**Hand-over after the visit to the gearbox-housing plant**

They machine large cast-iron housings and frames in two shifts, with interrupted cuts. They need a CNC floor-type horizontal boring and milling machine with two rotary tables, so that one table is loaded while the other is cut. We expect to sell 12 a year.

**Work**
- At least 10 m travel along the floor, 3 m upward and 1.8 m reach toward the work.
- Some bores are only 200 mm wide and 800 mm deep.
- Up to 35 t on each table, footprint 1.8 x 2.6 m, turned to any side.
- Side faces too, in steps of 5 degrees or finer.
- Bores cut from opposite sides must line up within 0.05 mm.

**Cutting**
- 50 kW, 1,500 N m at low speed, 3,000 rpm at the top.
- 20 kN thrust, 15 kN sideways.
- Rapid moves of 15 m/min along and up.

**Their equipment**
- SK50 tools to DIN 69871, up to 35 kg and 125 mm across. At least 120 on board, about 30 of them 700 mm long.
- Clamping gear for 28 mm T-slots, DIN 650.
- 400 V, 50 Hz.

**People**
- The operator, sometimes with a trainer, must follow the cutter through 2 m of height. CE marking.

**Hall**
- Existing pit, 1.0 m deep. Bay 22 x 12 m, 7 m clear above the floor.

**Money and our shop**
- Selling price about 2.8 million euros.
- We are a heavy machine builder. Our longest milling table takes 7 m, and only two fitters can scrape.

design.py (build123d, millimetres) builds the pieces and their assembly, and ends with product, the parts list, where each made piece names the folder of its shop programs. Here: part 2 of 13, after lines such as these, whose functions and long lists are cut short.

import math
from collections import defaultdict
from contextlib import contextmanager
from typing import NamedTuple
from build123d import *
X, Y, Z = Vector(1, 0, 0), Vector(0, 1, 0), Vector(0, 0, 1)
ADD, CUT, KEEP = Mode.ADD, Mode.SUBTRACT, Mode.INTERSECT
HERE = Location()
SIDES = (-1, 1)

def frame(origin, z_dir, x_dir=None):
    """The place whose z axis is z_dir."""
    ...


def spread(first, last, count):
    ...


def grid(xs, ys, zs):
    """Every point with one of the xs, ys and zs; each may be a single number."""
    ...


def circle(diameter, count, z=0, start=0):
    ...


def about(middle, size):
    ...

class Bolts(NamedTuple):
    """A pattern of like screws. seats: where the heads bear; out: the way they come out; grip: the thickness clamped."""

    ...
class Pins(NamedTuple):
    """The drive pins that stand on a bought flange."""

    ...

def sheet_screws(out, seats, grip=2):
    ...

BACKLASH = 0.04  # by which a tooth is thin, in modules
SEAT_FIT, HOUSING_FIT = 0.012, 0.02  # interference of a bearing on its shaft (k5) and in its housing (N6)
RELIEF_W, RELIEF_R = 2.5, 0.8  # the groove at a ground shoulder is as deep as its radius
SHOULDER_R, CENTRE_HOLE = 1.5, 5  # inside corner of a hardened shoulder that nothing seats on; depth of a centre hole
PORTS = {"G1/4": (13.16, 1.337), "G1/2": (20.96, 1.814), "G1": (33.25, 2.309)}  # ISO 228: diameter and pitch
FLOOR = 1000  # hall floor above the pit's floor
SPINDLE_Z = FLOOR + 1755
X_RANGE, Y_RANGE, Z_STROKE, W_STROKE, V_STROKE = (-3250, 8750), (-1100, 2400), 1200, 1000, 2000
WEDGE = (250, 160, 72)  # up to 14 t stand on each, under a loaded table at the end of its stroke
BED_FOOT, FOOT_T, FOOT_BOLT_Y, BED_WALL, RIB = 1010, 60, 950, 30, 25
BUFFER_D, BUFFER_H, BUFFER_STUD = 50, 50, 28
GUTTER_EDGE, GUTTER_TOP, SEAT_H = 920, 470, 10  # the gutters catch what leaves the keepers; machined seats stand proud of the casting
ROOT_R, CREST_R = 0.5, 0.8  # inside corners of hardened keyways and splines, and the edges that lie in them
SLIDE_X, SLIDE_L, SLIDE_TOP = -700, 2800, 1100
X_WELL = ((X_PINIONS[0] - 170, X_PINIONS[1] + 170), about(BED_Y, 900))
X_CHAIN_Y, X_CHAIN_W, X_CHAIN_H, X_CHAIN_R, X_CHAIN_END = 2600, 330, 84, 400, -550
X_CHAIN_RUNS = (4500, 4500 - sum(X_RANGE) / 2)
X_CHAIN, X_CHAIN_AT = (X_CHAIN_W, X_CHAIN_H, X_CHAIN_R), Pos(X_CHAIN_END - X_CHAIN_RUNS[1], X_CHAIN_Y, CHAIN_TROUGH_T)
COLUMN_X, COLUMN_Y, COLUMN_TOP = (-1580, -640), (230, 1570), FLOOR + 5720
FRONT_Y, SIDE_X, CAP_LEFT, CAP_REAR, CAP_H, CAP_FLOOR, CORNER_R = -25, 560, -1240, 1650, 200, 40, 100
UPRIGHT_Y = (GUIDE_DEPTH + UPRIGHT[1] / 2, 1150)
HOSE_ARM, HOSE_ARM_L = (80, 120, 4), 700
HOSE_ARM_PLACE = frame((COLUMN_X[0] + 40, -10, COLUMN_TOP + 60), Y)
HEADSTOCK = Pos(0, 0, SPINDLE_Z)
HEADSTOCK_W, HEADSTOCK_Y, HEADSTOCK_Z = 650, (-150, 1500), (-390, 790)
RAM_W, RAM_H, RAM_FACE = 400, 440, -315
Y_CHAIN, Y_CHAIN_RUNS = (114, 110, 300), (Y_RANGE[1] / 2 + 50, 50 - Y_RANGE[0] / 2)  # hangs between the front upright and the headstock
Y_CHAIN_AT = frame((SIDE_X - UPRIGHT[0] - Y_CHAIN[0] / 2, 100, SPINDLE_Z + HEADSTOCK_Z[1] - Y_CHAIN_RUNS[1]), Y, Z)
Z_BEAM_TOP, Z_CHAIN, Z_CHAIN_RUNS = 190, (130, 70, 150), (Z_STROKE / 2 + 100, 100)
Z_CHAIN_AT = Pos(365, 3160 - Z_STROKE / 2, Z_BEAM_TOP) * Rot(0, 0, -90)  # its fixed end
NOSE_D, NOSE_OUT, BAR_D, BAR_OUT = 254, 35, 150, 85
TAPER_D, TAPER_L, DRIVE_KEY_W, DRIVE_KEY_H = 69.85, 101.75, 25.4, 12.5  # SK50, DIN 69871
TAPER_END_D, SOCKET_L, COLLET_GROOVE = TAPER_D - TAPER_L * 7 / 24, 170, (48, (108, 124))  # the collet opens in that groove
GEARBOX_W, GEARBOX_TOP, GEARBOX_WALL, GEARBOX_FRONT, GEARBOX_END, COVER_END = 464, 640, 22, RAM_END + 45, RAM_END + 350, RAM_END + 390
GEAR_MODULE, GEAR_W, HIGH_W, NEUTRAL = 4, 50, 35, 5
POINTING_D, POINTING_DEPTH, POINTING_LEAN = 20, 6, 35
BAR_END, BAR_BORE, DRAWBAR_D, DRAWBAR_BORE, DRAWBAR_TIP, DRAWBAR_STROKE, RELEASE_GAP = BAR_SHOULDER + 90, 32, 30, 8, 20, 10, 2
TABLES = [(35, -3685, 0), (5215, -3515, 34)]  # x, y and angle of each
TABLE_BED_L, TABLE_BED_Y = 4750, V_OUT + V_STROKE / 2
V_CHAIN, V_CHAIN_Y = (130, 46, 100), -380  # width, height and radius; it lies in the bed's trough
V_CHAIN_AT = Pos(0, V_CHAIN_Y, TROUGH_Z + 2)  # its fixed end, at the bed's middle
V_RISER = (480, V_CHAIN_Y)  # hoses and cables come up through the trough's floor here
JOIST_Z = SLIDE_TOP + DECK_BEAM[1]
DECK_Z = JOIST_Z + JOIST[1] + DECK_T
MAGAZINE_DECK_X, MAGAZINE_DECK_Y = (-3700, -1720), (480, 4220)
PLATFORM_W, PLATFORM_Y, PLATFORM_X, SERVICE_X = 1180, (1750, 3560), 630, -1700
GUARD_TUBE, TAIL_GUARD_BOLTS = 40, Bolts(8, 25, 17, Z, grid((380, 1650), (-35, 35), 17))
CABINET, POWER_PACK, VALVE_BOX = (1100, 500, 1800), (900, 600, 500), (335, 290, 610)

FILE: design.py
# ---- Escape ladder
LADDER_X, LADDER_Y, LADDER_TOP, STILE = 1165, (1825, 2195), 6740, (30, 50, 3)
RUNG, RUNG_PITCH, RUNGS, TOP_RUNG_Z = 25, 335, 15, 6320
LADDER_POST, LADDER_POST_TOP = (120, 200, 5), 6275
LADDER_POST_AT = Pos(LADDER_X - (STILE[0] + LADDER_POST[0]) / 2, 1890, DECK_Z)
CAGE_X, CAGE_Y, CAGE_CORNER, CAGE_ROD = 1685, (1790, 2320), 150, 20
HOOP_LEVELS, HOOP_BAR, HOOP_R = spread(3935, 6660, 6), (12, 30), 50
DUCT, DUCT_MITRE, DUCT_Z, DUCT_PATH = (120, 140, 3), 22.5, 5100, [(500, 1240), (500, 1740), (680, 1920), (1030, 1920)]
CHAIN_BOX, CHAIN_BOX_H = (240, 80, 3), 170
CHAIN_BOX_AT = Pos(908, DUCT_PATH[-1][1], DUCT_Z - DUCT[1] / 2 - CHAIN_BOX_H)
CABIN_CHAIN, CABIN_CHAIN_RUNS = (150, 54, 90), (2300, 150)
# ---- Operator's cabin
CABIN_X, CABIN_L, CABIN_Z, CABIN_LIFT = (630, 1810), 1720, (1190, 3855), 2400
CABIN_BEAM, DOOR_BEAM, CABIN_POST, CABIN_FLOOR_T = (60, 200, 4), (60, 200, 6), (60, 60, 4), 5
CABIN_FLOOR_Z, CABIN_EAVES = CABIN_Z[0] + CABIN_BEAM[1] + CABIN_FLOOR_T, CABIN_Z[1] - CABIN_BEAM[1]
GUIDE_BARS, GUIDE_BAR_L, SHOE_LEVELS, SHOE_PLAY = [Pos(SIDE_X, y, 1150) for y in (175, UPRIGHT_Y[1])], 5400, (1450, 3450), 0.2
GUIDE_BAR_BOLTS = Bolts(12, 40, 22, X, grid(22, 0, spread(150, GUIDE_BAR_L - 150, 5)))
LIFT_PLACE, LIFT_L, LIFT_ROD, LIFT_ARM = Pos(505, 650, SLIDE_TOP), 2580, 63, (70, 25)  # the arm's bar, and its flat from its axis
LIFT_FOOT_BOLTS = Bolts(16, 50, 25, Z, grid(0, (-70, 70), 25))
# The arm runs through both roof beams, so the cabin rests on it and no weld carries it: 45 N/mm2 with two people, 190 with the lift stalled
LIFT_ARM_PLACE = frame((460, LIFT_PLACE.position.Y, 3775), X)
LIFT_BOLT = Bolts(16, 60, 35, Z, [(0, 0, LIFT_ARM_PLACE.position.Z - LIFT_ARM[1] + 35 - SLIDE_TOP)], reach=100, aside=[X * 500])
BAY_X, BAY_Y, BAY_Z, BAY_TUBE, PANE_T = 2370, (105, CABIN_L), (2535, 3655), (40, 40, 2), 6
DOOR_X, DOOR_Y, DOOR_Z, DOOR_RANGE = (1100, 2170), -49, (1438, 3708), (-430, 360)
WINDOW_X, WINDOW_Z, WINDOW_R = (1260, 1855), (2562, 3492), 35
DOOR_TRACK_Z, DOOR_RUNNER_X = 3683, (1110, 1430)
DOOR_TRACK_SCREWS = sheet_screws(-Y, grid(spread(700, 1750, 7), -3, DOOR_TRACK_Z), 3)
# The door is the cabin's fall barrier: both sides are folded to channels, which take 1 kN with 65 N/mm2 and 4 of bow.
# Its head is screwed to the runner across its whole width, and its foot runs behind the sill's lip
DOOR_T, DOOR_CHANNEL, DOOR_CHANNEL_TOP, DOOR_LAP = 3, (43, 30), 3625, 20
DOOR_SCREWS = Bolts(10, 25, DOOR_T, -Y, grid(spread(DOOR_X[0] + 50, DOOR_X[1] - 50, 4), DOOR_Y, DOOR_TRACK_Z), "Button screw")
DOOR_HOOD_SCREWS = sheet_screws(-Y, grid((700, 1200, 1720), -2, 3822))
DOOR_LOCK_SCREWS = sheet_screws(Y, grid(DOOR_X[0] + 55, DOOR_Y + DOOR_T, (2630, 2830)), DOOR_T)
REAR_WALL_W, REAR_DOOR_X, REAR_DOOR_Z, REAR_DOOR_SWING = 460, (1080, 1742), (CABIN_FLOOR_Z + 10, CABIN_EAVES - 10), 96  # to the platform
HINGE_AT, HINGE_L, HINGE_D, HINGE_KNUCKLES = Pos(1745, CABIN_L - CABIN_POST[1] - 6, REAR_DOOR_Z[0] + 120), 2000, 12, 21
DOOR_SWITCH = (90, 40, 25)
DOOR_SWITCH_SCREWS = sheet_screws(Z, grid((-35, 35), 0, 5), 5)
DOOR_SWITCHES = [frame((760, 18, CABIN_EAVES), -Z), frame((REAR_DOOR_X[0] + 180, CABIN_L - 28, CABIN_EAVES), -Z, -X)]
# A shut door's tongue lies in its switch, whose sprung bolt drops into the eye
TONGUE, TONGUE_EYE, TONGUE_DROP, DOOR_BOLT_Y = (20, 56, 6), (10, 47), 15, 17  # the eye: diameter, and distance from the door
CONSOLE_X, CONSOLE_Y, CONSOLE_Z = (CABIN_X[0] + CABIN_POST[0] + 2, 885), (150, 620), (2440, 3380)
SCREEN_FIELD = (about(sum(CONSOLE_Y) / 2, 320), (CONSOLE_Z[0] + 620, CONSOLE_Z[0] + 860))
STOP_BUTTON_AT = frame((CONSOLE_X[1], CONSOLE_Y[0] + 95, CONSOLE_Z[0] + 255), X)
STOP_CONTACTS = (about(0, 30), about(0, 42), (-58, -14))  # clamped to the back of the panel
PENDANT_AT = Pos(785, CONSOLE_Y[0], 3000)
CONSOLE_BOLTS = Bolts(8, 16, 2, -X, grid(CONSOLE_X[0] - 2, (260, 560), (2520, 3300)))

# ---- Tool changer
# The rail's side leg and bend swing about the bend's centre and line up with its front leg
CHANGER = Pos(-1700, 130, 4080)  # that centre, at the rail's lower edge
TRACK_R, TRACK_H, TRACK_T, TRACK_FRONT_L, TRACK_SIDE_L = 260, 350, 40, 1250, 620
TRACK_WEB_Z, TRACK_RACK_Z, TRACK_RECESS, TRACK_HOOK, TRACK_FOOT_X = (50, 80), 110, 4, 12, 1145
CARRIAGE_Y, CARRIAGE_OUT, CARRIAGE_TOP = (220, TRACK_SIDE_L), -670, 590
CHANGER_RUN = TRACK_FRONT_L + CARRIAGE_Y[0]
ARM_AT = frame((CARRIAGE_OUT, sum(CARRIAGE_Y) / 2, 440), -X, -Y)
TOOL_CHANGE_Y = (CHANGER * ARM_AT).position.Z - SPINDLE_Z
ARM_REACH, ARM_END, ARM_OUT, ARM_PULL = 650, 390, 70, 160
GRIP_Z, GROOVE_OUT = ARM_OUT + 50, 11  # the middle of the grippers, and of a tool's groove before the spindle's face
TOOL_CHANGE_W = RAM_FACE - BAR_OUT - GROOVE_OUT - (CHANGER.position.Y + CARRIAGE_OUT - GRIP_Z)
ARM_UNIT_BOLTS = Bolts(12, 40, 15, Z, grid((-85, 85), (-85, 85), 15))
ARM_BOLTS, ARM_PINS = Bolts(12, 60, 40, Z, grid((-30, 30), 0, ARM_OUT + 40)), Pins(10, Z, grid(0, (-35, 35), ARM_OUT))
GRIPPER_BOLTS = Bolts(12, 40, 20, Z, grid(ARM_REACH - 290, (-40, 40), ARM_OUT + 40))
# A pair of jaws has its frame in the middle of a tool's groove, with x toward the mouth. Their V ribs reach 30 degrees past the tool's axis,
# a spring between their tails shuts them on a spine, and the spine's nose keys into the tool's drive slot. The flange cams them 3 degrees open.
FLANGE_D, FLANGE_T, GROOVE_ROOT, TOOL_KEY = 97.5, 15.9, 91.25, (25.2, 39)  # SK50, DIN 69871; the key's width, and its distance from the axis
JAW_PIVOT, JAW_PIVOT_D, JAW_PIVOT_L, JAW_SWING, JAW_PLAY, JAW_RIB = Vector(-125, 45), 16, 16.2, 4, 0.1, (45.8, 1.9, 30)  # the rib's crest: radius, half width; its flanks
JAW_SPRING, JAW_SPRING_L = (6, 32, 11, 126), 100  # wire, outside, coils and free length; fitted length
# Thickness, and the place of the spring. It takes 1600 N to pull a tool out of the changer's jaws, and 700 out of the handler's
JAWS, FORK_T = {"Gripper": (16, -222), "Fork": (8, -170)}, 30
GRIPPER_JAWS = Pos(ARM_REACH, 0, GRIP_Z)
TRACK_NOTCH = ((20, 62), (35, TRACK_H - 35), 5)  # the web ends where it is 3 thick, not in a knife edge
TRACK_BOLTS = Bolts(12, 60, 45, -Y, [(1195, -CHANGER.position.Y - 45, TRACK_H / 2)], reach=120)
# Two legs pass the front cover and stand on a pad of the column
TRACK_LEGS, TRACK_LEG, TRACK_PAD_Y = grid((620, 985), 0, TRACK_H / 2), (70, 200), COLUMN_Y[0] - SEAT_H - CHANGER.position.Y
TRACK_LEG_BOLTS = Bolts(24, 300, 260, -Y, [(x, TRACK_PAD_Y - 260, z + 25) for x, _, z in TRACK_LEGS], reach=100)
TRACK_STOP_BOLTS = Bolts(8, 25, 12, X, grid(12, TRACK_T / 2, (50, TRACK_H - 50)))
SWIVEL = (180, 200)  # rotary actuator: diameter and height
SWIVEL_SWITCHES, SWITCH_SOCKET = Rot(0, 0, 40) * frame((SWIVEL[0] / 2 + 22, 0, 128), X), frame((0, -36, -12), -Y)  # its two proximity switches, and their socket
SWIVEL_FOOT_BOLTS = Bolts(12, 40, 25, -Z, circle(130, 3, -25, -45))
# Rail, carriage and two tools hang on the swing's actuator with 2.9 kN m; six screws of class 10.9 keep each of its faces shut to 6, and two pins take the torque
SWING_FOOT_BOLTS, SWING_TOP_BOLTS = Bolts(12, 60, 45, -Z, circle(130, 6, -45, -45)), Bolts(12, 60, 40, Z, circle(110, 6, SWIVEL[1] + 40, 30), reach=80)
SWIVEL_PINS, SWING_HUB_H = Pins(10, Z, circle(110, 2, SWIVEL[1], 60)), 90
SWIVEL_TOP_BOLTS = Bolts(12, 40, 20, Z, grid((-45, 45), 0, SWIVEL[1] + 20))
SWIVEL_Z = TRACK_WEB_Z[0] - SWIVEL[1]
SWIVEL_BRACKET_T, SWIVEL_BRACKET_Z = 100, (SWIVEL_Z - 210, SWIVEL_Z + 55)  # its arm, and its foot, which is screwed on above and below the arm
SWIVEL_BRACKET_BOLTS = Bolts(16, 60, 35, -X, grid(COLUMN_X[0] - CHANGER.position.X - 35, (170, 300), (SWIVEL_Z - 170, SWIVEL_Z + 28)))
# The actuator holds the swung rail against a stop behind the front leg; a wedge on the stop draws it level with that leg and carries it there
SWING_STOP, SWING_STOP_Z = [(265, TRACK_T - TRACK_R), (305, TRACK_T - TRACK_R), (305, 16), (215, 16), (215, 0), (265, 0)], (55, TRACK_H - 55)
RAIL_WEDGE, RAIL_WEDGE_X = (60, 16, 10), (SWING_STOP[3][0], 246)  # height at its root, reach, and the angle of its flanks
SLOT_LEAD = (30, 3)  # the carriage's slot flares at both ends
SHUTTLE_MODULE, SHUTTLE_TEETH, SHUTTLE_RACK_TEETH, SHUTTLE_PITCH_LINE = 2, 50, 87, 28  # the line, from the rack's back
SHUTTLE_PITCH = SHUTTLE_MODULE * math.pi
SHUTTLE_PINION_D, SHUTTLE_RACK_L = SHUTTLE_MODULE * SHUTTLE_TEETH, SHUTTLE_PITCH * SHUTTLE_RACK_TEETH
SHUTTLE_MOTOR = frame((TRACK_RECESS - TRACK_R - SHUTTLE_PITCH_LINE - SHUTTLE_PINION_D / 2, sum(CARRIAGE_Y) / 2, TRACK_RACK_Z + 35), -Z)
SHUTTLE_MOTOR_BOLTS = Bolts(8, 25, 12, -Z, grid(0, (-70, 70), -12))
CHANGER_HOOD_SCREWS = sheet_screws(-Y, grid((-560, -380), CARRIAGE_Y[0] + 48, CARRIAGE_TOP - 30))
CARRIAGE_COVER = frame((CARRIAGE_OUT - 30, CARRIAGE_Y[0] + 50, 115), -Y)
CARRIAGE_COVER_BOLT = Bolts(12, 40, 22, Z, [(70, 0, 22)])
ARM_QUILL_D = 135  # the piston that pulls the arm has the rotary actuator in it
ARM_SWITCHES = frame((40, 20, -292), -Z, X)  # the proximity switches of both, on the cylinder's back
# The pot takes a tool upright from the handler and tips it level; the carriage then backs the rear gripper onto it
POT_OUT = 130  # from its pivot to the tool's groove: the handler's fork passes under the actuator and its bracket
POT_AT = CHANGER * Pos(CARRIAGE_OUT - GRIP_Z + POT_OUT, ARM_AT.position.Y + ARM_REACH, ARM_AT.position.Z)
POT_SWIVEL = frame((0, 90 + SWIVEL[1], 0), -Y, Z)
POT_MOUTH, POT_H = POT_SWIVEL.inverse() * frame((GROOVE_OUT - POT_OUT, 0, 0), X), 140
POT_W, POT_CATCH_D, POT_CATCH_L, POT_KEY = 130, 48, 50, 11
POT_L, POT_FOOT = 164, 40
POT_CATCH = frame((0, POT_MOUTH.position.Y - POT_L, POT_MOUTH.position.Z), -Y)  # its balls drop behind the pull stud's knob, and hold three times a tool's weight
POT_BRACKET_BOLTS = Bolts(16, 50, 25, -X, grid(COLUMN_X[0] - POT_AT.position.X - 25, 230, (-110, 110)))
VALVE_BOX_AT = Pos(-1880, 323, SLIDE_TOP)
# ---- Tool rack: seven rows of 21 places for SK50 holders
TOOL_PITCH, TOOL_PLACES, AISLE_X, TOOL_OFFSET = 130, 21, -2360, 320
RACK_POST, RACK_POST_X, SHELF_Y = (310, 200), 290, (850, 3745)
SHELF_T, SHELF_BACK, TOOL_SEAT = 12, 135, (99, 3)  # a flange lies in a shallow seat, and a key that is left standing in it keeps its angle
RACK_POSTS = {"Outer rack post": 4350, "Inner rack post": 3850}
SHELF_LEVELS = ((2430, 3020, 3580, 3990), (2750, 3250, 3700))  # outer and inner side
# The top outer shelf leaves out the place beside the pot, which tips tools of up to 125 x 700 through that gap; its deeper leg bridges the gap
POT_PLACE, POT_GAP = 2, (140, 200)
SHELVES = {"Shelf": (120, range(TOOL_PLACES)), "Top shelf": (280, [k for k in range(TOOL_PLACES + 1) if k != POT_PLACE])}  # its leg, and its places
# A post behind the shelves' middle takes most of their load straight to the girder
MIDDLE_POST, MIDDLE_POST_FEET = (180, 100, 12.5), (JOIST_Z, DECK_Z)
TOOLS = {"Short tool": (63, 60, 20, 150), "Cutter": (48, 200, 125, 250), "Boring bar": (70, 90, 50, 500), "Drill": (50, 110, 28, 250)}  # neck and tip: diameter, length
STORED_TOOLS = {"Short tool": [(0, 0), (1, 0), (1, 3), (2, 1), (2, 3), (3, 0), (3, 3)], "Cutter": [(2, 0)],
                "Boring bar": [(0, 2)], "Drill": [(0, 1), (0, 3), (1, 1), (1, 2), (2, 2), (3, 1), (3, 4)]}  # shelf and place
HANDLER_Y, HANDLER_RUN, HANDLER_Z, HANDLER_LIFT = 3800, (-2750, 150), 2570, (-350, 1650)
MAST_BOLTS = Bolts(12, 40, 20, Z, grid((-80, 80), (-80, 80), 20))
MAST_AT = Pos(AISLE_X, HANDLER_Y, DECK_Z + 150)
HANDLER_FOOT_BOLTS = Bolts(8, 16, 8, Z, grid((-120, 120), (HANDLER_RUN[0], HANDLER_RUN[1] + 150), 8))
# The fork runs straight out onto a tool. Drawn in, it swings and travels with a tool of 125 between the full rows
REACH, WRIST_OUT, WRIST_DROP, WRIST_CASE = 140, 250, 100, Rot(0, 0, 60)  # the swivel's case turns its switches and ports toward the mast
REACH_Y, REACH_Z = (-110, 170), (SWIVEL[1] + 30, SWIVEL[1] + 66)  # the slide's ends, its underside and its top
FORK_JAWS = frame((0, REACH - TOOL_OFFSET, REACH_Z[1] + FORK_T + JAW_PLAY + JAWS["Fork"][0] / 2), Z, -Y)
FORK_BOLTS = Bolts(12, 40, 18, Z, grid((-52, 52), (35, 145), REACH_Z[1] + 18))
POT_RUN, POT_LIFT = POT_AT.position.Y + TOOL_OFFSET + WRIST_OUT - HANDLER_Y, POT_AT.position.Z - POT_OUT - FORK_JAWS.position.Z + WRIST_DROP - HANDLER_Z  # where it seats a tool in the pot
GUARD_W, GUARD_H = {"End guard": 1920, "Side guard": 3700, "Gate frame": 655}, 1895
GUARDS = [("End guard", Pos(MAGAZINE_DECK_X[1], MAGAZINE_DECK_Y[1] - 20, DECK_Z) * Rot(0, 0, 180)), ("Side guard", Pos(-3670, MAGAZINE_DECK_Y[1] - 20, DECK_Z) * Rot(0, 0, -90)),
          ("Side guard", Pos(SERVICE_X, MAGAZINE_DECK_Y[1] - GUARD_W["Side guard"], DECK_Z) * Rot(0, 0, 90))]  # the last, toward the service deck
GATE_AT = Pos(-3640, 500, DECK_Z)
GUARD_RAIL_Z, GATE_TUBE, GATE_GAP, GATE_MESH, GATE_KICK_H = 1030, 30, 4, 12, 160
GATE_HINGE, GATE_HINGE_LEVELS, GATE_LOCK = Pos(GUARD_TUBE + 2, -30, GUARD_H / 2), (-650, 650), ((430, 585), (1130, 1410))
GATE_SWITCH = ((GUARD_W["Gate frame"] - GUARD_TUBE, GUARD_W["Gate frame"]), (GUARD_TUBE / 2, 55), (1180, 1360))  # locks the gate while the handler runs
# The landing gate stays locked unless the cabin is down, and the lift stays still unless it is locked. A wing of mesh fences off the cabin's chain
LANDING, LANDING_WING, LANDING_LEAD = Pos(1800, PLATFORM_Y[0] + GUARD_TUBE / 2, DECK_Z) * Rot(0, 0, 180), ((775, 1095), -250), (GUARD_W["Gate frame"] + 14, 0, 0)
LANDING_SOCKET_Z, LANDING_SWITCH = 160, ((GUARD_W["Gate frame"], GUARD_W["Gate frame"] + GUARD_TUBE), about(0, GUARD_TUBE), GATE_SWITCH[2])
LANDING_BOLTS = Bolts(8, 25, 17, Z, [(90, -125, 17), (540, -125, 17), (900, -355, 17)])

# ---- Floor plates, gratings and screen
FLOOR_PLATE_T, FLOOR_PLATE_REAR, FLOOR_SLOT_PITCH, FLOOR_SLOTS = 300, -420, 250, 18
MIDDLE_X = (TABLES[0][0] + TABLES[1][0]) / 2
FLOOR_PLATE_W, FLOOR_PLATE_L = {"Side": 1500, "Middle": 2000}, 4500
FLOOR_PLATES = [("Side", MIDDLE_X - 4760), ("Middle", MIDDLE_X), ("Side", MIDDLE_X + 4760)]
PLINTH_H = FLOOR - FLOOR_PLATE_T - WEDGE[2]  # where the foundation rises above the pit's floor
PLATE_WEDGE_Y = (-1750, 0, 1750)
WEDGE_POCKET = (200, 150, 320)  # a plate is levelled on its wedges and then grouted under every rib, but for these pockets; the grout is drawn with the plinth
PLINTH_DUCT = (about(TABLE_BED_Y, 500), (0, 120))  # hoses and cables pass under it to the tables
FLOOR_SLOT_Y = [FLOOR_PLATE_REAR - FLOOR_SLOT_PITCH * (FLOOR_SLOTS - 0.5 - k) for k in range(FLOOR_SLOTS)]
PLUG_D, PLUG_T, SLOT_COVER_X = 110, 12, (1800, 3540)
BEARER, BEARER_L = (100, 60, 5), 390
BEARER_BOLT = Bolts(24, 50, BEARER[2], Y, [(0, BEARER[2] - BEARER[1] / 2, 45)], reach=80)
GRATING_MESH, GRATING_T = 34, 35
GRATINGS = {"Side grating": (320, 2030), "Wide side grating": (440, 2030), "Walk grating": (698, 600), "Narrow walk grating": (2378, 300)}
WALK_Y, WALK_Z, WALK_BEAM, WALK_ARM, WALK_BAY = (-700, -100), FLOOR + 220, (40, 60, 3), (80, 160, 5), 2800
WALK_PITCH = TABLES[1][0] - TABLES[0][0]
WALK_ARM_BOLT = Bolts(24, 50, WALK_ARM[2], Y, [(0, WALK_ARM[2] - WALK_ARM[1] / 2, FLOOR_SLOT_Y[-1] - WALK_Y[0])], reach=180)
SCREEN_X, SCREEN_Y, SCREEN_L, SCREEN_H, SCREEN_TUBE = -2125, (-4830, -2875), 1940, 2020, (50, 50, 3)
SCREEN_BOLT_SLOTS = (1, 6, 9, 14)
SCREEN_RAIL_SCREWS = sheet_screws(X, grid(SCREEN_TUBE[0] / 2, 0, spread(*about(SCREEN_L / 2 - SCREEN_TUBE[0], 1680), 8)), 0)
SCREEN_POST_SCREWS = sheet_screws(X, grid(SCREEN_TUBE[0] / 2, 0, spread(*about(SCREEN_H / 2, 1840), 9)), 0)
# Chip conveyor, in the trench before the bed
CONVEYOR_X, CONVEYOR_Y, CONVEYOR_H, CONVEYOR_HEAD = (-4200, 11000), (-400, -20), 420, (12600, 2000)

# ---- Indexing milling head; its frame lies on its flange, with z away from the ram and y up
STAND_AT, HEAD_HEIGHT = Pos(FLOOR_PLATES[2][1], -1295, FLOOR), 900  # it waits on its stand, within the ram's reach
MILL_HEAD = STAND_AT * frame((0, 0, HEAD_HEIGHT), -Y)
HEAD_FLANGE_L, HEAD_NECK_END, HEAD_RING_END, HEAD_COLLAR_END, HEAD_AXIS_Z = 145, 395, 560, 625, 830
HEAD_RING_D, HEAD_COLLAR_D, HEAD_BARREL_D, HEAD_BARREL_X, HEAD_DISC_D = 420, 400, 350, (-80, 185), 330
C_COUPLING, A_COUPLING, A_SEAT_L = (200, HEAD_RING_D, HEAD_RING_END - HEAD_NECK_END - 1), (150, 300, 60), 45
RING_LID = (64, 140)  # on the first coupling: its angle and its length
C_OUTER_BOLTS = Bolts(12, 60, 30, -Z, circle(310, 4, HEAD_NECK_END - 30, 45), reach=450)
C_INNER_BOLTS = Bolts(12, 60, 40, -Z, circle(230, 4, HEAD_RING_END - 40), reach=240)
A_AXIS = frame((HEAD_BARREL_X[0] + A_SEAT_L, 0, HEAD_AXIS_Z), -X, Z)  # the back of the second coupling; y is up
A_INNER_BOLTS = Bolts(12, 60, A_COUPLING[2] - 20, -Z, circle(180, 4, 21, 45), reach=40)
A_OUTER_BOLTS = [Bolts(16, 30, 9, Y * side, [(0, side * (A_COUPLING[1] / 2 + 9), A_SEAT_L / 2)]) for side in SIDES]  # lock its case in the barrel
C_OUTER_PINS, C_INNER_PINS, A_PINS = Pins(14, -Z, circle(310, 2, 0, 90)), Pins(14, Z, circle(230, 2, C_COUPLING[2] + 1, 45)), Pins(14, Z, circle(180, 2, A_COUPLING[2] + 1))
# Oil from one port of the ram frees the first coupling. The other three cross it in ring grooves and go on through the body: oil to free the second coupling,
# and through that one's grooves coolant to the jets in the nose cap and oil mist to a jet at each mesh. The mist leaves by the caps' gaps and keeps them clear
HEAD_PASSAGE_D, HEAD_BORE, C_ROTOR_R, A_ROTOR_R, RING_GROOVE = 8, 260, 115, 90, (8, 5)
HEAD_LINES = {"oil": (180, 129, 60), "mist": (90, 111, 82), "coolant": (270, 240, 104)}  # its angle at the ram and in the body, and its groove in the first coupling
A_LINES = {"mist": (90, 11.5), "coolant": (270, 51)}  # its angle in the quill, and its groove in the second coupling
JET_D, JET_GALLERY, JETS_X, JET_AIM, NOSE_FEED = 4, (7, 84), (-24, 0, 24), 200, 88  # the gallery's bore and place; the jets meet that far below the cap
HEAD_A_RANGE = (-20, 200)  # 110 to either side of the ram's axis
QUILL_D, QUILL_OUT, QUILL_L, QUILL_DROP, QUILL_BORE, QUILL_CAP_T = 200, 165, 340, 190, 130, (15, 25)
QUILL = A_AXIS * frame((0, -QUILL_DROP, QUILL_OUT), Y)  # the lower end of the spindle's housing; z is up
HEAD_NOSE_D, HEAD_NOSE_Z, HEAD_SPINDLE_AT = 128.57, -35, Rot(0, 0, 90)
QUILL_CAP_BOLTS = [Bolts(8, 25, 6, -Z, circle(176, 4, -6, 45)), Bolts(8, 25, 12, Z, circle(176, 4, QUILL_L + 12, 45))]
PLUG_SEAT_D, PLUG_SEAT_H, SCREW_PLUG = 21, 5, (10, 8)  # the plugs close ends of drillings, and holes to look at the gears and let spent oil out
BASE_PLUG, BODY_PLUGS = frame((-RAM_W / 2, -170, 62), -X), [frame(Vector(20, 0, HEAD_AXIS_Z) + out * HEAD_BARREL_D / 2, out) for out in (Z, -Y)]
QUILL_PLUG, GALLERY_PLUG = frame((0, -QUILL_D / 2, QUILL_DROP + 55), -Y), frame((38, JET_GALLERY[1], -QUILL_CAP_T[0] / 2), X)
GALLERY_TAP, GALLERY_NOTCH = 13, ((GALLERY_PLUG.position.X, 80), (JET_GALLERY[1] - 10, 105), 4)  # the notch gives the drill a square start
QUILL_SPOTS = circle(280, 2, A_COUPLING[2] + 43, -8)  # in the second coupling's frame
HEAD_LID_SCREWS = sheet_screws(-X, grid(-RAM_W / 2 - 2, (75, 175), (57, 97)))
STAND_BOLTS = Bolts(24, 90, 40, Z, grid((-200, 200), -250, 40), aside=300)
CRADLE_Z = ((40, 110), (HEAD_NECK_END - 35, HEAD_RING_END - 10))
# Its drive is: the boring spindle reaches in and takes the input shaft by an SK50 taper; two pairs of mitre gears lead on to the head's spindle.
# The head is rated 800 N m and 2500 rpm: while it is on the ram, the control locks the low range out and limits the main motor's torque and speed to that
DRIVER_Z, DRIVER_SLOTS, DRIVER_SLOT_W = 400, (35.5, 37.7), 25.7
DRIVER_SLOT_Z = (DRIVER_Z, DRIVER_Z + 22)
SHAFT_BEARING, INPUT_BEARING_Z, CROSS_BEARING_Z, SHAFT_COLLAR_D = (60, 130, 54), 615, 79, 70
SHAFT_CLIP, BORE_CLIP = (57, 69, 2), (118, 134, 4)  # DIN 471, 60 x 2 and DIN 472, 130 x 4
MITRE_MODULE, MITRE_TEETH, MITRE_D, MITRE_Z = 5, 24, 123, (39, 68)  # a gear's frame lies on the apex of its cones; its crown is turned off to pass the bearing's shoulder
MITRE_SPLINE, MITRE_BOSS, SPLINE_RUN_OUT = (36, 42, 7), (76, 3), (5, 2)  # ISO 14, 8 x 36 x 42; width and corner of the groove that the cutter ends in
MITRE_BACKLASH = 0.02  # in modules: the teeth are finished before nitriding, which hardly moves them, and each boss is ground to set its mesh
CROSS_L = QUILL_OUT - A_AXIS.position.X
CROSS_SHAFT = frame((0, 0, HEAD_AXIS_Z), -X, Z)
CROSS_MITRES = [HERE, frame((0, 0, CROSS_L), -Z)]  # each gear on its shaft; their mates stand half a pitch on
MITRE_PHASE = 180 / MITRE_TEETH
INPUT_MITRE, SPINDLE_MITRE = (Rot(0, 0, MITRE_PHASE) * place for place in (frame(CROSS_SHAFT.position, -Z), Pos(0, 0, QUILL_DROP)))
INPUT_SEAT, SPINDLE_SEAT = [HEAD_AXIS_Z - z for z in MITRE_Z[::-1]], (QUILL_DROP + MITRE_Z[0], QUILL_DROP + MITRE_Z[1] - 0.5)  # shoulder and free end of each spline
CROSS_SEATS = [MITRE_Z[::-1], [CROSS_L - z for z in MITRE_Z[::-1]]]
# The main spindle indexes the head. It stops with a notch before the dog in a coupling's rotor; the release oil drives that dog in before it frees the face teeth,
# and so ties the body to the input shaft, or the quill to the cross shaft. A spring draws the dog back once the teeth have closed
DOG_W, DOG_T, DOG_L, DOG_PISTON, DOG_PLAY = 20, 8, 39, (7, 30), 0.05
DOGS = {"C": (50.5, 23, about(140, DOG_T), 10), "A": (62.5, 11, about(37, DOG_T), 2.5)}  # radius of its tip at rest, stroke, span along the coupling, wall of its boss
DOG_SLOT, INDEX_DISC_D = (30, 8), 120  # length and corner of the slots in the input shaft
DOG_SLOT_Z = HEAD_NECK_END + sum(DOGS["C"][2]) / 2
HEAD_BEARING, HEAD_NUT, TOP_BEARING = (100, 150, 24), (100, 122, 20), (35, 80, 21)
TOP_CLIP, MITRE_STEP = (33, 43, 1.5), (48, 1)  # DIN 471; the step on a gear's boss bears on the top bearing's inner ring alone
TOP_BEARING_Z, QUILL_TOP_BORE = QUILL_DROP + MITRE_Z[1], 90  # the bearing stands right behind the gear
HEAD_SET_END, HEAD_SPINDLE_END = 2 * HEAD_BEARING[2], QUILL_L - 9

HEAD_SEATS = (TAPER_D, TAPER_END_D, HEAD_NOSE_D, *(bearing[0] + SEAT_FIT for bearing in (SHAFT_BEARING, HEAD_BEARING, TOP_BEARING)))  # ground on its shafts
DRAW_BOLT = Bolts(DRAWBAR_TIP, 220, HEAD_SPINDLE_END - HEAD_NOSE_Z - SOCKET_L, Z, [(0, 0, HEAD_SPINDLE_END)])  # draws the collet in; its head runs in the top cap

# ---- Electrics of the column
# The frame of the cabinet's mounting plate lies on its face, level with the deck: y is up, z looks at the doors.
CABINET_AT, PLATE_AT = Pos(-1365, 3230, DECK_Z) * Rot(0, 0, 90), frame((0, 220, 0), -Y)
PLATE, MOUNTING_PLATE_T, RIVET_NUT_L = CABINET_AT * PLATE_AT, 3, 12
CABINET_T, CABINET_DOOR_T, CABINET_DOOR_Z, CABLE_ENTRY = 2, 20, (40, CABINET[2] - 20), ((-470, 525), (-50, 210))
CABINET_HINGE = Pos(CABINET[0] / 2 - CABINET_T - CABINET_DOOR_T / 2, -(CABINET[1] + CABINET_DOOR_T) / 2, sum(CABINET_DOOR_Z) / 2)
HINGE_LEVELS, HINGE_PIN = (-700, 700), 25
WIRE_DUCT, WIRE_DUCT_LEVELS, WIRE_DUCT_X = 70, (375, 1000, 1360), (-485, 240)
DIN_RAIL, DIN_RAIL_LEVELS = (35, 7.5, 1), (250, 1180)  # EN 60715
RAIL_UNITS = {"Motor starters": (-340, 1, 180, 160, 130, 4), "Power supply": (-170, 1, 120, 130, 125, 1), "Controller": (10, 1, 200, 150, 160, 4),
              "Safety relay": (170, 1, 90, 100, 115, 4), "Terminal strip": (-100, 0, 640, 70, 50, 40)}  # x, rail, width, height, depth, modules
DRIVE_MODULES = {"shuttle": 50, "handler": 50, "Z": 100, "W": 100, "spindle": 200, "Y": 100, "X": 100, "line": 200}  # widths, from the left
DRIVES_LEFT, DRIVES_Y, DRIVES_DEPTH, MAINS_X = -440, (480, 860), 270, 360
SWITCHGEAR = {"Line contactor": (1115, 120, 150, 170), "Main switch": (1410, 105, 160, 90)}  # level, width, height, depth
EARTH_BAR = ((280, 440), about(DIN_RAIL_LEVELS[0], 30), (30, 35))
DOOR_STUD, WALL_STUD, STUD_L = (-150, CABINET_T - CABINET_DOOR_T / 2, -500), (CABINET[0] / 2 - CABINET_T, -150, 620), 16  # M6, for each door's earth strap
# Trays: each leg's limits in x, y and z, and its open sides
TRAY_T, TRAY_X, TOP_TRAY_X, TOP_TRAY_Y, TOP_TRAY_Z, DECK_TRAY_Z = 2, (-830, -590), (-330, -90), (90, 1900), (6530, 6600), (JOIST_Z, JOIST_Z + 80)
RISING_TRAY_X, HOSE_TRAY_Y, HOSE_TRAY_Z = (TRAY_X[0], -568), (1692, 1750), (SLIDE_TOP, SLIDE_TOP + 50)
TRAYS = {
    "Column tray": [((-1620, TRAY_X[1]), (2480, 3580), DECK_TRAY_Z, "+z+y"), (TRAY_X, (COLUMN_Y[1], 2500), DECK_TRAY_Z, "+z"),
                    (RISING_TRAY_X, (COLUMN_Y[1], 1640), (JOIST_Z, TOP_TRAY_Z[1]), "+y+z"), ((TRAY_X[0], TOP_TRAY_X[1]), (1660, TOP_TRAY_Y[1]), TOP_TRAY_Z, "+z-y"),
                    (RISING_TRAY_X, (COLUMN_Y[1], 1700), (TOP_TRAY_Z[0] - 60, TOP_TRAY_Z[1]), "+z"), ((-612, -120), (1645, 1700), (1215, 1260), "+z+x"), ((-612, -440), (1645, 1700), (1215, DECK_TRAY_Z[1]), "+z"),
                    ((-612, -535), (1645, 1749), (1215, DECK_TRAY_Z[1]), "+z"), ((-1060, TRAY_X[0]), (1860, 2500), DECK_TRAY_Z, "+z"), ((-1060, TRAY_X[0]), (1860, 2038), (1160, DECK_TRAY_Z[1]), "+z"),
                    ((-2250, TRAY_X[0]), (1860, 2038), (1160, JOIST_Z), "+z"), ((-900, 1200), (1860, 1920), (1160, 1210), "+z"), ((-2250, -1940), (1852, 2038), (1160, DECK_TRAY_Z[1]), "+z"), ((-2250, -1940), (600, 2038), DECK_TRAY_Z, "+z-y")],
    "Top tray": [(TOP_TRAY_X, (TOP_TRAY_Y[0], 1660), TOP_TRAY_Z, "+z+y"), ((TOP_TRAY_X[0], 440), (TOP_TRAY_Y[0], 330), TOP_TRAY_Z, "+z"), ((340, 440), (TOP_TRAY_Y[0], 330), (4560, TOP_TRAY_Z[1]), "-x-z+z"),
                 ((TOP_TRAY_X[0], 0), (TOP_TRAY_Y[0], 420), TOP_TRAY_Z, "+z"), ((280, 440), (TOP_TRAY_Y[0], 330), (6420, TOP_TRAY_Z[1]), "-z+z")],
    "Feeder tray": [((-680, -240), about(X_CHAIN_Y, X_CHAIN_W), (893, 913), "+z"), ((-400, -240), (2580, 2760), (893, JOIST_Z), "-z+z"), ((-400, -240), (2580, 3790), (1120, JOIST_Z), "+z"),
                    ((-1600, -240), (3600, 3790), (1120, JOIST_Z), "+z")],
    "Headstock tray": [((-347, 434), (811, 960), (HEADSTOCK_Z[1], 865), "+z"), ((326, 434), (811, 1030), (730, 960), "+z+y"), ((326, 434), (811, 1030), (960, 1090), "-y+y-z+z"), ((326, 434), (950, 1080), (Z_BEAM_TOP, 865), "+z+y"),
                       ((-323, -200), (811, 1020), (HEADSTOCK_Z[1], 865), "+z+y"), ((390, 434), (950, 985), (HEADSTOCK_Z[0] + 60, 250), "+x-z+z"),
                       ((326, 434), (950, 1900), (Z_BEAM_TOP, 250), "+z+y"), ((277, 434), (1850, 2380), (Z_BEAM_TOP, 250), "+z+y-x"), ((277, 300), (2300, 3700), (Z_BEAM_TOP, 198), "+z+y-x"),
                       ((-347, -325), (811, 980), (400, 865), "-x+z"), ((-347, -325), (811, 1230), (400, 480), "-x+y")],
    "Ram tray": [((-100, 100), (2580, 3900), (GEARBOX_TOP, 700), "+z-y+y"), ((-100, 180), (2860, 3120), (GEARBOX_TOP, 700), "+z"), ((-100, 432), (2920, 3065), (GEARBOX_TOP, 700), "+z"),
                 ((262, 432), (2920, 3065), (561, 700), "+z-z"), ((300, 432), (3063, 3220), (561, 600), "+z"), ((262, 296), (3000, 3065), (280, 600), "+x-z+z"),
                 ((20, 210), (3740, 4070), (GEARBOX_TOP, 700), "+z+y")],
    "Runway tray": [((-5800, 8300), (2250, 2400), (0, 70), "+z"), ((-5800, -4700), (2250, 2600), (0, 70), "+z+y"), ((2330, 2860), (2250, 2560), (0, 70), "+z+y+x")],
    "Tables tray": [((-3320, 5700), about(TABLE_BED_Y, 490), (0, 60), "+z-x"), ((-3320, -2920), (TABLE_BED_Y, -2250), (0, 60), "+z+y-x"),
                    *((about(x - V_RISER[1], 200), (TABLE_BED_Y, TABLE_BED_Y + V_RISER[0] + 80), (0, 60), "+z") for x, *_ in TABLES)],
    "Hose tray": [((-1790, 435), HOSE_TRAY_Y, HOSE_TRAY_Z, "+z"), ((-1120, -840), HOSE_TRAY_Y, (SLIDE_TOP, 1800), "+z"), ((-1790, -1715), (850, HOSE_TRAY_Y[1]), HOSE_TRAY_Z, "+z-y"),
                  ((385, 435), (1260, HOSE_TRAY_Y[1]), HOSE_TRAY_Z, "+z-y"), ((-50, 70), (X_WELL[1][1], HOSE_TRAY_Y[1]), HOSE_TRAY_Z, "+z-y")],
    "Cabin duct": [((692, 742), (70, 1650), (3550, 3610), "+x-y"), ((700, 742), (1600, CABIN_L), (3550, 3610), "+x"), ((700, 1070), (1680, CABIN_L), (3550, 3610), "-y+x"), ((905, 965), (1640, CABIN_L), (3160, 3610), "-y-z")],
}  # those of headstock and ram in the headstock's frame
TRAY_SCREWS = {"Column tray": sheet_screws(Y, grid(RISING_TRAY_X[1] - 10, COLUMN_Y[1] + TRAY_T, (3700, 6200))),
               "Headstock tray": sheet_screws(Z, grid((-240, 280), 850, HEADSTOCK_Z[1] + TRAY_T)), "Ram tray": sheet_screws(Z, grid(-85, (2810, 3100), GEARBOX_TOP + TRAY_T))}
TIE_SLOT, COMB = 8, (40, 20)  # the comb's tooth at a chain's fixed end: length and width
TRAY_TIES = {"Headstock tray": [frame((383, 988, 680), -Y, -Z)], "Feeder tray": [frame((-320, 2608, 1070), -Y, Z)], "Ram tray": [frame((70, 3220, GEARBOX_TOP + 5), -Z, Y)],
             "Column tray": [frame((RISING_TRAY_X[1] - 26, COLUMN_Y[1] + 34, 2900), X, Z)], "Hose tray": [frame((-980, HOSE_TRAY_Y[0] + 15, 1700), -Y, Z), frame((55, 1625, SLIDE_TOP + 26), X, Y)]}
PACK_LEADS, MAGAZINE_LEADS, CABIN_ENTRY = grid((-1190, -1030), 2570, DECK_Z), grid(AISLE_X + 200, (780, 1950), DECK_Z), (935, CABIN_L + 2, 3060)
UPRIGHT_TIES = [frame((DUCT_PATH[0][0], DUCT_PATH[0][1] + 5.5, z), -Y, -Z) for z in (5900, 5350)]
CHANGER_HOSES = {"changer swing": (1450, 4020), "pot tilt": (1520, 4700), "arm pull": (1590, None), "arm turn": (1660, None)}  # where each pair enters and leaves the hose duct
CONDUIT_D, CONDUIT_L = 53.5, 1960
CONDUIT_ENDS = HOSE_ARM_PLACE.position + Vector(0, 45, 2 - HOSE_ARM[1] / 2), Vector(-385, 530, 924)  # the second in the changer's frame
TIE_BAR, TIE_BAR_AT = (40, CARRIAGE_Y[1] - CARRIAGE_Y[0] - 100, 4), frame((-440, sum(CARRIAGE_Y) / 2, 735), X, -Z)  # across the changer's hood, for the arm's hoses


class Chain(NamedTuple):
    bend: Location
    size: tuple
    runs: tuple
    lane: int  # of its cables, from its middle
    bundle: int
    beyond: tuple = (25, 120)  # they are tied that far beyond its fixed and its moving end
    hoses: tuple = ()  # lane and bundle of hoses that lie apart from the cables

    @property
    def lanes(self):
        return [self, *([self._replace(lane=self.hoses[0], bundle=self.hoses[1])] if self.hoses else [])]

    @property
    def ties(self):
        """On the comb of the fixed end, and on the bracket that lies outside the moving end: x points away from the bend, z at what the bundle lies on."""
        (_, high, radius), (fixed, moving), half = self.size, map(sum, zip(self.runs, self.beyond)), self.bundle / 2
        return self.bend * frame((fixed, self.lane, 10 + half), -Z, X), self.bend * frame((moving, self.lane, 2 * radius + high + 1 - half), Z, X)

    def comb(self, end):
        block((end - 5, end + COMB[0]), about(0, COMB[1]), (4, 10), at=[(0, each.lane, 0) for each in self.lanes])

    def slots(self, place=HERE):
        """Cuts the holes for the tie in the bracket of the moving end, a piece that stands at place."""
        for each in self.lanes:
            tie_slots(place.inverse() * each.ties[1], max(each.bundle, COMB[1]))


def table_chain(x, y):
    runs = about(V_STROKE / 4 + 100, y - TABLE_BED_Y)
    return Chain(Pos(x, TABLE_BED_Y, 0) * Rot(0, 0, 90) * V_CHAIN_AT * Pos(-runs[0], 0, 0), V_CHAIN, runs, -22, 28, (85, 430), (22, 26))


HANDLER_AT = Pos(AISLE_X, HANDLER_Y, DECK_Z)
CABIN_CHAIN_AT = frame((CABIN_ENTRY[0], DUCT_PATH[-1][1] + CHAIN_BOX[1] / 2 - CHAIN_BOX[2], DUCT_Z - DUCT[1] / 2 - 50 - CABIN_CHAIN_RUNS[0]), -Y, Z)
CHAINS = {"X": Chain(X_CHAIN_AT, X_CHAIN, X_CHAIN_RUNS, 10, 51), "Y": Chain(Y_CHAIN_AT, Y_CHAIN, Y_CHAIN_RUNS, 0, 70),
          "Z": Chain(HEADSTOCK * Z_CHAIN_AT * Pos(-Z_CHAIN_RUNS[0], 0, 0), Z_CHAIN, Z_CHAIN_RUNS, 22, 45, (85, 70), (-29, 41)),
          "cabin": Chain(CABIN_CHAIN_AT, CABIN_CHAIN, CABIN_CHAIN_RUNS, 0, 11),
          "run": Chain(HANDLER_AT * Pos(200, 125, 8) * Rot(0, 0, -90), (90, 50, 100), (1650, 125), 0, 28, (25, 180)),
          "lift": Chain(HANDLER_AT * frame((130, 95, 585), -Y, Z), (90, 50, 75), (875, 210), 0, 24, (25, 270))}


class Cable(NamedTuple):
    kind: str
    d: float
    plug: str
    cores: list  # signal, colour, amps


def phases(amps):
    return [("U", "brown", amps), ("V", "black", amps), ("W", "grey", amps), ("PE", "green-yellow", 0)]


def signals(*names):
    return [(name, f"{colour} 0.34 mm2", 0.1) for name, colour in zip(names, ("white", "violet", "yellow", "orange", "pink", "green", "brown", "grey"))]


BUS, STOP_CHANNELS = ("TX+", "TX-", "RX+", "RX-"), ("S11", "S12", "S21", "S22")
FEED_CABLE = Cable("4x10 + 2x1 + 2x0.5 screened hybrid chain cable", 19, "M40 8", [*phases(27), ("brake+", "red 1 mm2", 1), ("brake-", "blue 1 mm2", 1), ("data+", "white 0.5 mm2", 0.2), ("data-", "violet 0.5 mm2", 0.2)])
PINION_CABLE = Cable("4x2.5 + 2x1 + 2x0.5 screened hybrid chain cable", 13.5, "M23 8", [*phases(14), *FEED_CABLE.cores[4:]])
SMALL_SERVO_CABLE = Cable("4x1.5 + 2x1 + 2x0.5 screened hybrid chain cable", 11, "M23 8", [*phases(4), *FEED_CABLE.cores[4:]])
PUMP_CABLE, FAN_CABLE = Cable("4x4 oil-resistant cable", 12, "M23 6", phases(21)), Cable("4x1.5 chain cable", 8.5, "M17 4", phases(0.8))
SCALE_CABLE = Cable("6x0.34 screened twisted-pair chain cable", 6, "M12 8", signals("5V", "ground", "data+", "data-", "clock+", "clock-"))
SENSOR_CABLE = Cable("5x0.34 screened chain cable", 5.4, "M12 5", signals("supply", "A", "ground", "B", "index"))
SWITCH_CABLE = Cable("6x0.34 screened chain cable", 5.8, "M12 8", [*signals(*STOP_CHANNELS), ("release", "pink", 0.4), ("0V", "red", 0.4)])
BUS_CABLE = Cable("2x2.5 + 4x0.34 screened hybrid chain cable", 10, "M17 6", [("+24V", "red", 2.7), ("0V", "blue", 2.7), *signals(*BUS)])
CONSOLE_CABLE = Cable("2x1.5 + 8x0.34 screened hybrid chain cable", 10, "M23 12", [("+24V", "red", 2), ("0V", "blue", 2), *signals(*BUS, *STOP_CHANNELS)])
LINK_CABLE = Cable("8x0.34 screened twisted-pair chain cable", 7.5, "M12 8", signals(*BUS, *STOP_CHANNELS))
LAMP_CABLE = Cable("2x2.5 oil-resistant cable", 8, "M12 power 4", [("+24V", "red", 4.2), ("0V", "blue", 4.2)])
PRESSURE_CABLE, POSITION_CABLE, ARM_CABLE = (Cable(f"{len(names) + 2}x0.34 oil-resistant chain cable", d, plug, signals("supply", "ground", *names))
                                             for d, plug, *names in ((4.3, "M12 4", "low"), (4.3, "M12 4", "home", "out"), (5, "M12 8", "in", "out", "home", "turned")))
WRIST_CABLE = Cable("7x0.34 oil-resistant chain cable", 5.4, "M12 8", signals("supply", "ground", "outer", "middle", "inner", "in", "out"))
PENDANT_CABLE = Cable("10x0.34 screened coiled cable", 22, "M23 12", signals("supply", "ground", "data+", "data-", *STOP_CHANNELS))  # d: over its coils
MAINS, FEEDER_AMPS, SPINDLE_AMPS, EARTH_MM2 = ("L1", "L2", "L3"), 160, 110, 50
PLUG_L = {"M12": 40, "M17": 52, "M23": 60}
# Hoses: what they carry, outside and bore
WAY_OIL_MAIN, WAY_OIL, COOLANT, AIR, DRAIN = ("way oil", 22, 13), ("way oil", 12, 7), ("coolant", 18, 10), ("air", 12, 8), ("return", 36, 25)
POWER_OIL, BALANCE_OIL, ACTUATOR_OIL, CLAMP_OIL = (("high-pressure", *size) for size in ((18, 10), (30, 19), (10, 5), (8, 4)))
RAM_HOSES, TOOL_CLAMP_HOSES = [POWER_OIL, POWER_OIL, COOLANT, AIR], [ACTUATOR_OIL, ("coolant", 12, 8), ("air", 8, 5)]


# ======== Features: each works on the piece that is being built ========
def block(x, y, z, mode=ADD, at=((0, 0, 0),)):
    """A box between the limits x, y and z, repeated at each place."""
    with Locations(*at), Locations((sum(x) / 2, sum(y) / 2, sum(z) / 2)):
        Box(*(abs(b - a) for a, b in (x, y, z)), mode=mode)


def rods(d, starts, way, length, mode=ADD):
    """A cylinder from each start."""
    with Locations(*[frame(start, way) for start in starts]):
        Cylinder(d / 2, length, align=(Align.CENTER, Align.CENTER, Align.MIN), mode=mode)


def outline(corners):
    """A face from corners (u, v) or (u, v, radius)."""
    points, edges, ends = [Vector(c[0], c[1]) for c in corners], [], []
    for k, (point, corner) in enumerate(zip(points, corners)):
        radius = corner[2] if len(corner) > 2 else 0
        back, on = (points[k - 1] - point).normalized(), (points[(k + 1) % len(points)] - point).normalized()
        half = math.radians(back.get_angle(on)) / 2
        reach = radius / math.tan(half)
        ends.append((point + back * reach, point + on * reach))
        if radius:
            edges.append(Edge.make_three_point_arc(ends[-1][0], point + (back + on).normalized() * (radius / math.sin(half) - radius), ends[-1][1]))
    edges += [Edge.make_line(ends[k - 1][1], ends[k][0]) for k in range(len(ends)) if (ends[k - 1][1] - ends[k][0]).length > 1e-6]
    return Face(Wire(edges))


def prisms(axis, sections, span, mode=ADD):
    """Outlines drawn out along an axis; their corners are (y, z), (x, z) or (x, y)."""
    plane, way = {"x": (Plane.YZ, X), "y": (Plane.XZ, Y), "z": (Plane.XY, Z)}[axis]
    extrude([Pos(way * min(span)) * (plane * outline(corners)) for corners in sections], abs(span[1] - span[0]), dir=way, mode=mode)


def prism(axis, corners, span, mode=ADD):
    prisms(axis, [corners], span, mode)


def drilling(d, start, way, length):
    """What a drill takes away."""
    return Solid.make_cylinder(d / 2, length, Plane(frame(start, way)))


def tap_all(*patterns):
    """The tapped holes of several patterns of screws, as one feature."""
    add([drilling(d, mouth, way, depth) for d, mouths, way, depth in map(Bolts.holes, patterns) for mouth in mouths], mode=CUT)


def rounded(u, v, radius):
    """Corners of a rectangle between the limits u and v."""
    return [(u[0], v[0], radius), (u[1], v[0], radius), (u[1], v[1], radius), (u[0], v[1], radius)]


def folded(path, t):
    """Corners of a sheet's section. The metal lies left of the path; bends have an inside radius of 1.5 t, unless a point names one."""
    points = [Vector(p[0], p[1]) for p in path]
    ways = [(b - a).normalized() for a, b in zip(points, points[1:])]
    near, far = [], []
    for k, point in enumerate(points):
        before, after = ways[max(k - 1, 0)], ways[min(k, len(ways) - 1)]
        other = point + Z.cross(before + after) * (t / (1 + before.dot(after)))
        radius, turn = path[k][2] if len(path[k]) > 2 else 1.5 * t, before.cross(after).Z
        radii = (0, 0) if abs(turn) < 1e-9 else (radius + t, radius) if turn > 0 else (radius, radius + t)
        near.append((point.X, point.Y, radii[0]))
        far.append((other.X, other.Y, radii[1]))
    return near + far[::-1]


def turned(profile, mode=ADD, at=HERE):
    """A profile of (radius, z) revolved about the z axis of a place."""
    revolve(at * (Plane.XZ * outline(profile)), at.z_axis, mode=mode)


def rooms(x, y, z, counts, way, wall, window=None):
    """Cores out a box as rooms between ribs; each opens along way through the wall, whole or by a round window."""
    sizes = [(b - a - RIB * (n - 1)) / n for (a, b), n in zip((x, y, z), counts)]
    middles = grid(*([a + size / 2 + k * (size + RIB) for k in range(n)] for (a, _), size, n in zip((x, y, z), sizes, counts)))
    plane = Plane(frame((0, 0, 0), way))
    wide, high, deep = (abs(Vector(sizes).dot(axis)) for axis in (plane.x_dir, plane.y_dir, way))
    core = Solid.extrude(outline(rounded(about(0, wide), about(0, high), 20)), Z * (deep + (0 if window else wall)))
    with Locations(*[frame(Vector(middle) - way * deep / 2, way) for middle in middles]):
        add(core, mode=CUT)
    if window:
        rods(window, middles, way, deep / 2 + wall, CUT)


def tooth_edges(module, count, z, turns):
    """Involute teeth of 20 degrees, each so many pitches from +x, their roots as the hob's corner leaves them."""
    pitch, lean, step, edges = module * count / 2, math.tan(math.radians(20)), 2 * math.pi / count, []
    base, root, tip = pitch * math.cos(math.radians(20)), pitch - 1.25 * module, pitch + module
    thick, corner = (math.pi / 2 - BACKLASH) / count, 0.2 * module
    involute = lambda r: math.tan(math.acos(base / r)) - math.acos(base / r)
    foot = []
    for slope in map(math.radians, (0, 20, 40, 55, 64, 70)):
        rolled = (pitch - root - corner) * math.tan(slope)
        u, v = root + corner * (1 - math.cos(slope)), rolled + corner * math.sin(slope)
        foot.append((math.hypot(u, v), thick + ((pitch - root) * lean + corner * math.tan(math.radians(35)) + rolled) / pitch - math.atan(v / u)))
    flank = foot[-1:] + [(r, thick + involute(pitch) - involute(r)) for r in spread(foot[-1][0], tip, 6)[1:]]
    point = lambda r, a: Vector(r * math.cos(a), r * math.sin(a), z)
    for turn in turns:
        a, toe, land = turn * step, foot[0][1], flank[-1][1]
        edges += [Edge.make_spline([point(r, a + side * half) for r, half in curve]) for side in SIDES for curve in (foot, flank)]
        edges.append(Edge.make_three_point_arc(point(tip, a - land), point(tip, a), point(tip, a + land)))
        edges.append(Edge.make_line(point(root, a + toe), point(root, a + step - toe)))
    return edges


def teeth(module, count, span, phase=0, bore=0):
    """A toothed disc or rim about z; a tooth lies on +x, turned on by phase pitches."""
    holes = [Wire.make_circle(bore / 2, Plane.XY.offset(span[0]))] if bore else []
    extrude(Face(Wire(tooth_edges(module, count, span[0], [k + phase for k in range(count)])), holes), span[1] - span[0], dir=Z)


def tooth_gaps(count, span, out, phase):
    """Where the pointing cutter's tip stands in each gap of a main gear, and its axis, at the end that looks along out."""
    lean = math.radians(POINTING_LEAN)
    tips = circle(GEAR_MODULE * (count - 1.75), count, span[out.Z > 0] - out.Z * POINTING_DEPTH, (phase - 0.5) * 360 / count)
    return [(Vector(tip), out * math.cos(lean) + Vector(*tip[:2]).normalized() * math.sin(lean)) for tip in tips]


def pointed_rim(bore, count, span, out, phase):
    """One tooth is pointed, and its faces are patterned round the axis."""
    edges, centre, r = tooth_edges(GEAR_MODULE, count, span[0], [phase]), Z * span[0], POINTING_D / 2
    with BuildPart() as tooth:
        extrude(Face(Wire([*edges, Edge.make_line(edges[-1] @ 1, centre), Edge.make_line(centre, edges[0] @ 0)])), span[1] - span[0], dir=Z)
        rods(bore, [centre], Z, span[1] - span[0], CUT)
        for tip, axis in tooth_gaps(count, span, out, phase)[:2]:
            add(Solid.make_cone(r, 0.5, r - 0.5, Plane(tip + axis * r, axis.cross(axis.cross(out)), -axis)), mode=CUT)
    radial = lambda face: face.geom_type == GeomType.PLANE and abs(face.normal_at().Z) + abs(face.normal_at().dot(face.center())) < 0.001
    return Solid(Shell([Rot(0, 0, 360 * k / count) * face for face in tooth.faces() if not radial(face) for k in range(count)])).clean()


def keyed_bore(d, width, depth, span):
    """A bore about z with a DIN 6885 keyway toward +y."""
    rods(d, [(0, 0, span[0])], Z, span[1] - span[0], CUT)
    prism("z", rounded(about(0, width), (0, d / 2 + depth), ROOT_R), span, CUT)


def buffer_seat(place, depth=BUFFER_STUD + 4):
    with Locations(place):
        rods(10, [(0, 0, 0)], -Z, depth, CUT)


def housing_bore(bearing):
    return round(bearing[1] - HOUSING_FIT, 2)


def lead_in(d, place, size=2):
    """Chamfers the mouth of a bore that runs along the z axis of a place."""
    turned([(0, 0), (d / 2 + size, 0), (d / 2, size), (0, size)], CUT, place)


def round_groove(floor, rim, span, radius=RELIEF_R):
    """The section of a turned groove whose floor has round corners."""
    low, high = sorted(span)
    return [(floor, low, radius), (rim, low, 0), (rim, high, 0), (floor, high, radius)]


def reliefs(profile, seats):
    """The section of a groove at each shoulder that a ground seat of these diameters ends on."""
    corners = [corner[:2] for corner in profile]
    trios = [trio for points in (corners, corners[::-1]) for trio in zip(points, points[1:], points[2:])]
    ends = [(r, z, start) for (before, start), (r, z), (after, level) in trios if before == r and level == z and after > r + 1 and any(abs(2 * r - d) < 0.005 for d in seats)]
    return [round_groove(r - RELIEF_R, r + 1, (z, z + math.copysign(RELIEF_W, start - z))) for r, z, start in ends]


def centre_hole(end):
    return [(0, end), (CENTRE_HOLE * math.tan(math.radians(30)), end), (0, end - CENTRE_HOLE)]


def grooved(profile, *grooves):
    turned(profile)
    for groove in grooves:
        turned(groove, CUT)


def port(size, place, depth):
    """A pipe thread whose mouth lies at the place and looks along its z axis."""
    with Locations(place):
        rods(PORTS[size][0], [(0, 0, 0)], -Z, depth, CUT)


def nipple(d, place, length):
    """The hose nipple of a bought unit; its tip lies at the place."""
    with Locations(place):
        rods(d, [(0, 0, 0)], -Z, length)
    extrude(place * Pos(0, 0, -length) * outline(circle(1.6 * d, 6)), length / 3)


def box_tube(width, height, wall, length):
    """Rectangular hollow section along z, from z = 0."""
    prism("z", rounded(about(0, width), about(0, height), 2 * wall), (0, length))
    prism("z", rounded(about(0, width - 2 * wall), about(0, height - 2 * wall), wall), (0, length), CUT)
